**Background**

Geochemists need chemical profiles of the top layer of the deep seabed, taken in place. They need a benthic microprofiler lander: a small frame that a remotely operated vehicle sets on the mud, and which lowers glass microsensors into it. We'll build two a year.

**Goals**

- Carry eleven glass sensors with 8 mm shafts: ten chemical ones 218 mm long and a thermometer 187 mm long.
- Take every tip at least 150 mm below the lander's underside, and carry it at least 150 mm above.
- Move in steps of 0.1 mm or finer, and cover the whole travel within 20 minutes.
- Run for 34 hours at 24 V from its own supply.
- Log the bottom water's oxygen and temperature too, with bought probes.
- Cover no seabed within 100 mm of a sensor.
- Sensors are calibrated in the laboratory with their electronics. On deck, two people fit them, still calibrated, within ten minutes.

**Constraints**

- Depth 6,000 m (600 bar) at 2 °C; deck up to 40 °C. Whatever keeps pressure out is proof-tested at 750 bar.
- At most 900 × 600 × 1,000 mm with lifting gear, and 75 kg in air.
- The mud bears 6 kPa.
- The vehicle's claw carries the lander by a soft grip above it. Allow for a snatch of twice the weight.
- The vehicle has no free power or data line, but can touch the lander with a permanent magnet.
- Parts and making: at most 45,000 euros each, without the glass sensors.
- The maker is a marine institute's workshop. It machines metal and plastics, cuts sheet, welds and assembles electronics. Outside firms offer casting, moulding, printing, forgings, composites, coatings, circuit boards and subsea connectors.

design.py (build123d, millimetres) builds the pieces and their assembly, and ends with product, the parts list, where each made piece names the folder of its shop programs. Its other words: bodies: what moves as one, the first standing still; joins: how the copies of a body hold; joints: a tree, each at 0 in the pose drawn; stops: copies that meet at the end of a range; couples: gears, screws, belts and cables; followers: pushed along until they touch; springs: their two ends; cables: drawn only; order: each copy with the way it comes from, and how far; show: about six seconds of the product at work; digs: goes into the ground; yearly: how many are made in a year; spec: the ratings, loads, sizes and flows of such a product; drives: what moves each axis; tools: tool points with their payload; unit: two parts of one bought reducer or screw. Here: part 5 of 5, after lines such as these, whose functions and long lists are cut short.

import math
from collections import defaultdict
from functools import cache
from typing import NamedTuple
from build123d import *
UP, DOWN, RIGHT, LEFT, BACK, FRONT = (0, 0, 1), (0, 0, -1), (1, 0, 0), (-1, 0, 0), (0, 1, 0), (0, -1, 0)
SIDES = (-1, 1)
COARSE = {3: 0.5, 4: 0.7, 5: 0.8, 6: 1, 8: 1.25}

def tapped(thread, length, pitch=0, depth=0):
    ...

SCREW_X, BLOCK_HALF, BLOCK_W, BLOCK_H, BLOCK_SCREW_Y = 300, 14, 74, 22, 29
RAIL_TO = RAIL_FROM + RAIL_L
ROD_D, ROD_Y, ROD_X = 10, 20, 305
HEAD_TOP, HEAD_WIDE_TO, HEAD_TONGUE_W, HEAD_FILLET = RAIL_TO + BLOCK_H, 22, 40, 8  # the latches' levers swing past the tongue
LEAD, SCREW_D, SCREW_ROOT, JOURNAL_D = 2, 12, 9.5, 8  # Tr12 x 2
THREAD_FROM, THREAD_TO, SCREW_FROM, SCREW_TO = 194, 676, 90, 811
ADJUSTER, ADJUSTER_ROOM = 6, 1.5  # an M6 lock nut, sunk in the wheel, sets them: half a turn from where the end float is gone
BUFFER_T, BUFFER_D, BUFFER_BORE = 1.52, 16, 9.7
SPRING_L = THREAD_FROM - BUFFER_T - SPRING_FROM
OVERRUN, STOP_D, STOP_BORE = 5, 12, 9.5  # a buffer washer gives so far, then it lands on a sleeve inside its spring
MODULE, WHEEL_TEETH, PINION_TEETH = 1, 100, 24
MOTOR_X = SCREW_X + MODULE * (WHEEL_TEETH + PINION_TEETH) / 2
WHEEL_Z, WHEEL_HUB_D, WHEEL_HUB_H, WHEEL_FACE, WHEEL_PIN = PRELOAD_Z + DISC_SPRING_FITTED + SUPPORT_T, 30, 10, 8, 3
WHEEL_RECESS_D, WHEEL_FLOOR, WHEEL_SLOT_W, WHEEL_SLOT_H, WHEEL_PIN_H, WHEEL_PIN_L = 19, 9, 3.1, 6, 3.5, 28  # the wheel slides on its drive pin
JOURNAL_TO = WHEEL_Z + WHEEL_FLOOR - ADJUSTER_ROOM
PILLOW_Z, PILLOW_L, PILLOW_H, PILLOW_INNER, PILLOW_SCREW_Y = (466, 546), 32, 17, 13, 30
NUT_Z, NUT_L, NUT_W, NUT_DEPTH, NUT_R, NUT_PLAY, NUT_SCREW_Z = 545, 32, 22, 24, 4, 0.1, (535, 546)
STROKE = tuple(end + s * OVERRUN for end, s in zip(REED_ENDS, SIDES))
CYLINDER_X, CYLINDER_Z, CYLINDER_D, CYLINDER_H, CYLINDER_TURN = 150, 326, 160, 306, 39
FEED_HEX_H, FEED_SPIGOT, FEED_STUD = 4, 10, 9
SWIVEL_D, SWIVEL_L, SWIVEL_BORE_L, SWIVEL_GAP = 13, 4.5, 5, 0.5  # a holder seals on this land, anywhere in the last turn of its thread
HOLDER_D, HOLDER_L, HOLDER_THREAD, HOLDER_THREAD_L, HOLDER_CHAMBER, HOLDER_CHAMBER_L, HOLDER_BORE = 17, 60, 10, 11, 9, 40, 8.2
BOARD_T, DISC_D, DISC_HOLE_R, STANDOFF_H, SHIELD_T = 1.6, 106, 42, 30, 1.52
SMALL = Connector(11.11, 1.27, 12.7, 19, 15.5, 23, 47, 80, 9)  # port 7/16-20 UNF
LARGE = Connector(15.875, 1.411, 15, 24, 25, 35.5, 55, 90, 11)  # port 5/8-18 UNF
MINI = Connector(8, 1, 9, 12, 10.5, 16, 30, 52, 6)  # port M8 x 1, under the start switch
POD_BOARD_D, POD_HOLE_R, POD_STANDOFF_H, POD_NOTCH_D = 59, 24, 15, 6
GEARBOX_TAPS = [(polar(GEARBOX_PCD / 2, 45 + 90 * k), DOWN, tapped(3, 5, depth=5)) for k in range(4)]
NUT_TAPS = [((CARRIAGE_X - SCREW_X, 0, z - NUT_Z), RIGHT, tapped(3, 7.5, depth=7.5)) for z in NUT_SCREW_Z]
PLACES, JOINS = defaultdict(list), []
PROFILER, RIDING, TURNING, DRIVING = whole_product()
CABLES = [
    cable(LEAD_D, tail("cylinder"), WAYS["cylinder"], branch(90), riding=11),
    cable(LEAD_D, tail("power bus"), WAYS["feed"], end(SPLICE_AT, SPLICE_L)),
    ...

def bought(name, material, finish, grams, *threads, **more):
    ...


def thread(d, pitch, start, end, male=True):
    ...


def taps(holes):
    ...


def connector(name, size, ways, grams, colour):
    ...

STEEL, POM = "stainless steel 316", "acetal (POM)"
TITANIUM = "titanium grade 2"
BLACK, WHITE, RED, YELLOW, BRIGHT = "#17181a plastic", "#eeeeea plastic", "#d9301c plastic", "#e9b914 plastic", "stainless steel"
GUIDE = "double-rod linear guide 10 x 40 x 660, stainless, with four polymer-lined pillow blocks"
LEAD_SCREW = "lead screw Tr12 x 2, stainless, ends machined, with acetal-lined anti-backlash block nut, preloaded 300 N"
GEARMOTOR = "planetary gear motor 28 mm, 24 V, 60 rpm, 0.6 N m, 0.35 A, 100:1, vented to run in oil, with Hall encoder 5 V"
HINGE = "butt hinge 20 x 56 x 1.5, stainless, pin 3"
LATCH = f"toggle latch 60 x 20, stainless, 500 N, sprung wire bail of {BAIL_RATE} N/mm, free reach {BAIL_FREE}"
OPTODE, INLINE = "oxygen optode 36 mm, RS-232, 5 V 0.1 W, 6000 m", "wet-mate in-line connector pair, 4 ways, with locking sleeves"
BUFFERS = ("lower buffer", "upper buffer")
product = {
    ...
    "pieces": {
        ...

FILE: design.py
        "Pillow block": bought(GUIDE, STEEL, BRIGHT, 75, *taps([((0, PILLOW_SCREW_Y, 0), RIGHT, tapped(6, 13))])),
        "Lead screw": bought(LEAD_SCREW, STEEL, BRIGHT, 470, thread(ADJUSTER, COARSE[ADJUSTER], JOURNAL_TO + 1, SCREW_TO)),
        "Drive pin": {"bought": f"ISO2338 {WHEEL_PIN}x{WHEEL_PIN_L}", "material": STEEL, "finish": BRIGHT},
        "Lead nut": bought(LEAD_SCREW, STEEL, BRIGHT, 115, *taps(NUT_TAPS)),
        "Bush 8": bought("flanged plain bush 8 x 10 x 10, flange 15, acetal", POM, "dark grey plastic", 0.55),
        "Bush 6": bought("flanged plain bush 6 x 8 x 10, flange 12, acetal", POM, "dark grey plastic", 0.4),
        "Support ring": bought("support ring DIN 988, 8 x 14 x 1.2, stainless", STEEL, BRIGHT, 1),
        "Disc spring": bought("disc spring DIN 2093 B, 16 x 8.2 x 0.6, 410 N, stainless", "stainless spring steel 301", BRIGHT, 0.7, flexible=True),
        "Spring pin 3x24": bought("slotted spring pin ISO 8752 3 x 24, stainless", "stainless spring steel 301", BRIGHT, 0.8, flexible=True),
        "Spring pin 2x16": bought("slotted spring pin ISO 8752 2 x 16, stainless", "stainless spring steel 301", BRIGHT, 0.24, flexible=True),
        "Gearmotor": bought(GEARMOTOR, "steel", "zinc steel", 215, *taps(GEARBOX_TAPS)),
        "Gearmotor shaft": bought(GEARMOTOR, "steel", "steel", 5),
        "Shaft seal": bought("rotary shaft seal 6 x 16 x 7, type A, nbr", "rubber", "black rubber", 2.7),
        "Compensator": bought("bellows compensator 15 ml, sprung to 0.3 bar, in a guard tube, M8x1 with O-ring, stainless", STEEL, BRIGHT, 55, thread(8, 1, 0, -8)),
        "Limit switch": bought("potted reed switch, normally closed, 600 bar, 30 V 0.5 A", "PVC", BLACK, 12),
        "Limit magnet": bought("switching magnet, stainless, M5 stud", STEEL, BRIGHT, 9, thread(5, 0.8, 0, -8)),
        "Latch base": bought(LATCH, STEEL, "chrome", 4.6),
        "Latch lever": bought(LATCH, STEEL, "chrome", 6.6),
        "Latch bail": bought(LATCH, STEEL, "chrome", 3.1),
        "Saddle leaf": bought(HINGE, STEEL, BRIGHT, 8),
        "Strap leaf": bought(HINGE, STEEL, BRIGHT, 9),
        "Catch plate": bought("catch plate for toggle latch 60, 20 wide, stainless, 600 N", STEEL, "chrome", 2.5),
        "Standoff M4x30": bought("hexagon spacer M4 x 30 with stud, brass", "brass", "brass", 10.8, thread(4, 0.7, -1, -8), thread(4, 0.7, STANDOFF_H, STANDOFF_H - 9, False)),
        "Standoff M3x15": bought("hexagon spacer M3 x 15 with stud, brass", "brass", "brass", 3.3, thread(3, 0.5, -0.75, -6), thread(3, 0.5, POD_STANDOFF_H, POD_STANDOFF_H - 7, False)),
        "Purge plug": bought("screw plug M8x1 with O-ring, stainless, hexagon socket 4", STEEL, BRIGHT, 5.1, thread(8, 1, -1.5, -8)),
        "Feedthrough": bought("glass-sealed feedthrough M8x1, two insulated poles, 600 bar, with O-ring and a grooved spigot", TITANIUM, BRIGHT, 10,
                              thread(8, 1, 0, -FEED_STUD), thread(HOLDER_THREAD, 1, FEED_HEX_H + SWIVEL_L, FEED_HEX_H + FEED_SPIGOT)),
        "Microsensor": bought("glass microsensor, 8 mm shaft, 25 um tip", "glass", "clear", 9),
        "Thermistor": bought("needle thermistor in glass, 8 mm shaft", "glass", "#b03a3a plastic", 9),
        "Bulb": bought("silicone pipette bulb 5 ml", "silicone", "#c9d2e2 rubber", 3),
        "Bulb tie": bought("rubber neck ring 7.2 x 2", "rubber NBR", "black rubber", 0.1),
        "Reference electrode": bought("Ag/AgCl reference electrode 14 mm, 600 bar", POM, WHITE, 20),
        "Reference gland": bought("single-pin bulkhead connector M8x1, 600 bar, with O-ring and plug", POM, WHITE, 14, thread(8, 1, 0, -FEED_STUD)),
        "Optode": bought(OPTODE, POM, "#1f4f8f plastic", 110),
        "Optode head": bought(OPTODE, TITANIUM, BLACK, 170),
        "Temperature probe": bought("Pt1000 temperature probe 25 mm, 600 bar", POM, BLACK, 90),
        "Start reed": bought("reed contact in a sleeve 6 x 25, 30 V 0.5 A", "glass", BLACK, 1.5),
        **connector("Mini", MINI, "2 ways, 2 A", 10, BLACK),
        **connector("Small", SMALL, "8 ways, 5 A", 32, RED),
        **connector("Large", LARGE, "2 ways, 10 A", 80, RED),
        "Outlet nut": bought("thin nut 5/8-18 UNF, stainless", STEEL, BRIGHT, 15, thread(LARGE.thread, LARGE.pitch, 0, 6, False)),
        "Hanging plugs": bought(INLINE, "rubber CR", "black rubber", 24),
        "Pigtail plugs": bought(INLINE, "rubber CR", "black rubber", 25),
        "Inline sleeve": bought(INLINE, POM, RED, 17),
        "Splice": bought("moulded cable splice, one into three", "rubber CR", "black rubber", 32),
        "Lead block": bought("lead battery 12 V 18 Ah, pressure-compensated, oil over the electrolyte", "ABS", "dark grey plastic", 5600),
        "Fuse holder": bought("in-line holder with 5 A blade fuse, oil-filled", "PA6", BLACK, 6),
        "Bladder": bought("gusseted compensating bag 0.45 l, M12x1.5 neck", "rubber NBR", "black rubber", 45, thread(12, 1.5, 0, 14)),
        "Relief valve": bought("relief valve 0.1 bar, with O-ring, M12x1.5, stainless", STEEL, BRIGHT, 28, thread(12, 1.5, 0, -14)),
        **{name: bought(f"cable tie {size}, nylon", "PA6", BLACK, grams, flexible=True) for name, size, grams in (
            ("Long strap", "9 x 1020", 14), ("Short strap", "9 x 780", 11), ("Lead tie", "4.8 x 200", 1.4), ("Bundle tie", "4.8 x 200", 1.4),
            ("Optode tie", "4.8 x 250", 1.7), ("Probe tie", "4.8 x 200", 1.4), ("Pigtail tie", "4.8 x 200", 1.4), ("Splice tie", "4.8 x 250", 1.7), ("Electrode tie", "2.5 x 100", 0.3),
            ("Electrode band", "2.5 x 100", 0.3), ("Short beam tie", "2.5 x 140", 0.4), ("Long beam tie", "2.5 x 160", 0.5), ("Handle tie", "4.8 x 200", 1.4), ("Saddle tie", "3.6 x 300", 1.2),
            ("Mid bar tie", "3.6 x 200", 0.8), ("Rope tie", "4.8 x 120", 0.8))},
        "Stop tie": bought("cable tie 7.6 x 540, nylon", "PA6", "#d9cb3c plastic", 6, flexible=True),
        **{name: bought("insulating tape 19 mm", "PVC", BLACK, grams, flexible=True) for name, grams in (("Narrow tape", 5), ("Wide tape", 15), ("Optode tape", 2), ("Black patch", 0.8))},
        **{name: bought("marking tape", "PVC", "#d9cb3c plastic", grams, flexible=True) for name, grams in (("Yellow patch", 1.1), ("Rope tape", 0.4))},
    },
    "bodies": {"frame": ["Column-1"], "carriage": RIDING, "screw": TURNING, "motor shaft": DRIVING, **{name: [f"Buffer washer-{k + 1}"] for k, name in enumerate(BUFFERS)}},
    "joins": JOINS,
    "joints": [
        {"name": "z", "type": "slide", "on": "frame", "moves": "carriage", "at": [ROD_X, 0, NUT_Z], "axis": UP, "range": STROKE},
        {"name": "screw", "type": "hinge", "on": "frame", "moves": "screw", "at": [SCREW_X, 0, RAIL_TO], "axis": UP},
        {"name": "motor", "type": "hinge", "on": "frame", "moves": "motor shaft", "at": [MOTOR_X, 0, HEAD_TOP], "axis": UP},
        *[{"name": name, "type": "slide", "on": "screw", "moves": name, "at": [SCREW_X, 0, z], "axis": way, "range": [0, OVERRUN]} for name, z, way in zip(BUFFERS, (THREAD_FROM, THREAD_TO), (DOWN, UP))],
    ],
    # The reeds cut the drive where the nut meets a buffer washer; should one fail, the washer lands on its sleeve with the nut still on the thread, and the motor stalls.
    "stops": [stop for k, name in enumerate(BUFFERS) for stop in (
        {"joint": "z", "at": STROKE[k], "between": ["Lead nut-1", f"Buffer washer-{k + 1}"]},
        {"joint": name, "at": 0, "between": [f"Buffer washer-{k + 1}", "Lead screw-1"]},
        {"joint": name, "at": OVERRUN, "between": [f"Buffer washer-{k + 1}", f"Stop sleeve-{k + 1}"]})],
    "followers": [{"joint": name, "between": [f"Buffer washer-{k + 1}", "Lead nut-1"], "toward": -1} for k, name in enumerate(BUFFERS)],
    "couples": [
        {"follows": "screw", "drive": "z", "ratio": -360 / LEAD, "between": ["Lead screw-1", "Lead nut-1"], "unit": True},
        {"follows": "motor", "drive": "screw", "ratio": -WHEEL_TEETH / PINION_TEETH, "between": ["Pinion-1", "Wheel-1"]},
    ],
    "springs": [{"copy": f"Buffer spring-{k + 1}", "from": [name, [SCREW_X, 0, z]], "to": ["screw", [SCREW_X, 0, z + s * SPRING_L]]}
                for k, (name, z, s) in enumerate(zip(BUFFERS, (THREAD_FROM - BUFFER_T, THREAD_TO + BUFFER_T), SIDES))],
    # 0.6 N m x 100 / 24 x 0.95 at the screw; the two preloads drag 0.67 N m, and the rest gives a newton for 2.0 N mm; peak is the current limit
    "drives": [{"joint": "z", "by": ["Gearmotor-1", "Gearmotor shaft-1"], "rated": 850, "peak": 1100, "speed": 0.48}],
    "tools": [{"on": "Sensor cap-1", "at": [CYLINDER_X, 0, CYLINDER_Z], "payload_kg": 0.5}],  # the middle of the face that carries the sensors; their tips lie 232 mm under it
    "digs": [name for name in RIDING if name.rpartition("-")[0] in ("Microsensor", "Thermistor", "Sensor holder", "O-ring 8x2")],
    "cables": CABLES,
    "order": PROFILER.steps,
    "show": [
        {"move": {"z": -85}, "seconds": 1},
        *[{"move": {"z": -85 - 40 * k}, "seconds": 0.5} for k in range(1, 6)],
        {"move": {"z": 80}, "seconds": 1.8},
        {"move": {"z": 0}, "seconds": 0.6},
    ],
    "spec": {"grams": 59000, "volts": 24, "run_hours": 34},
}
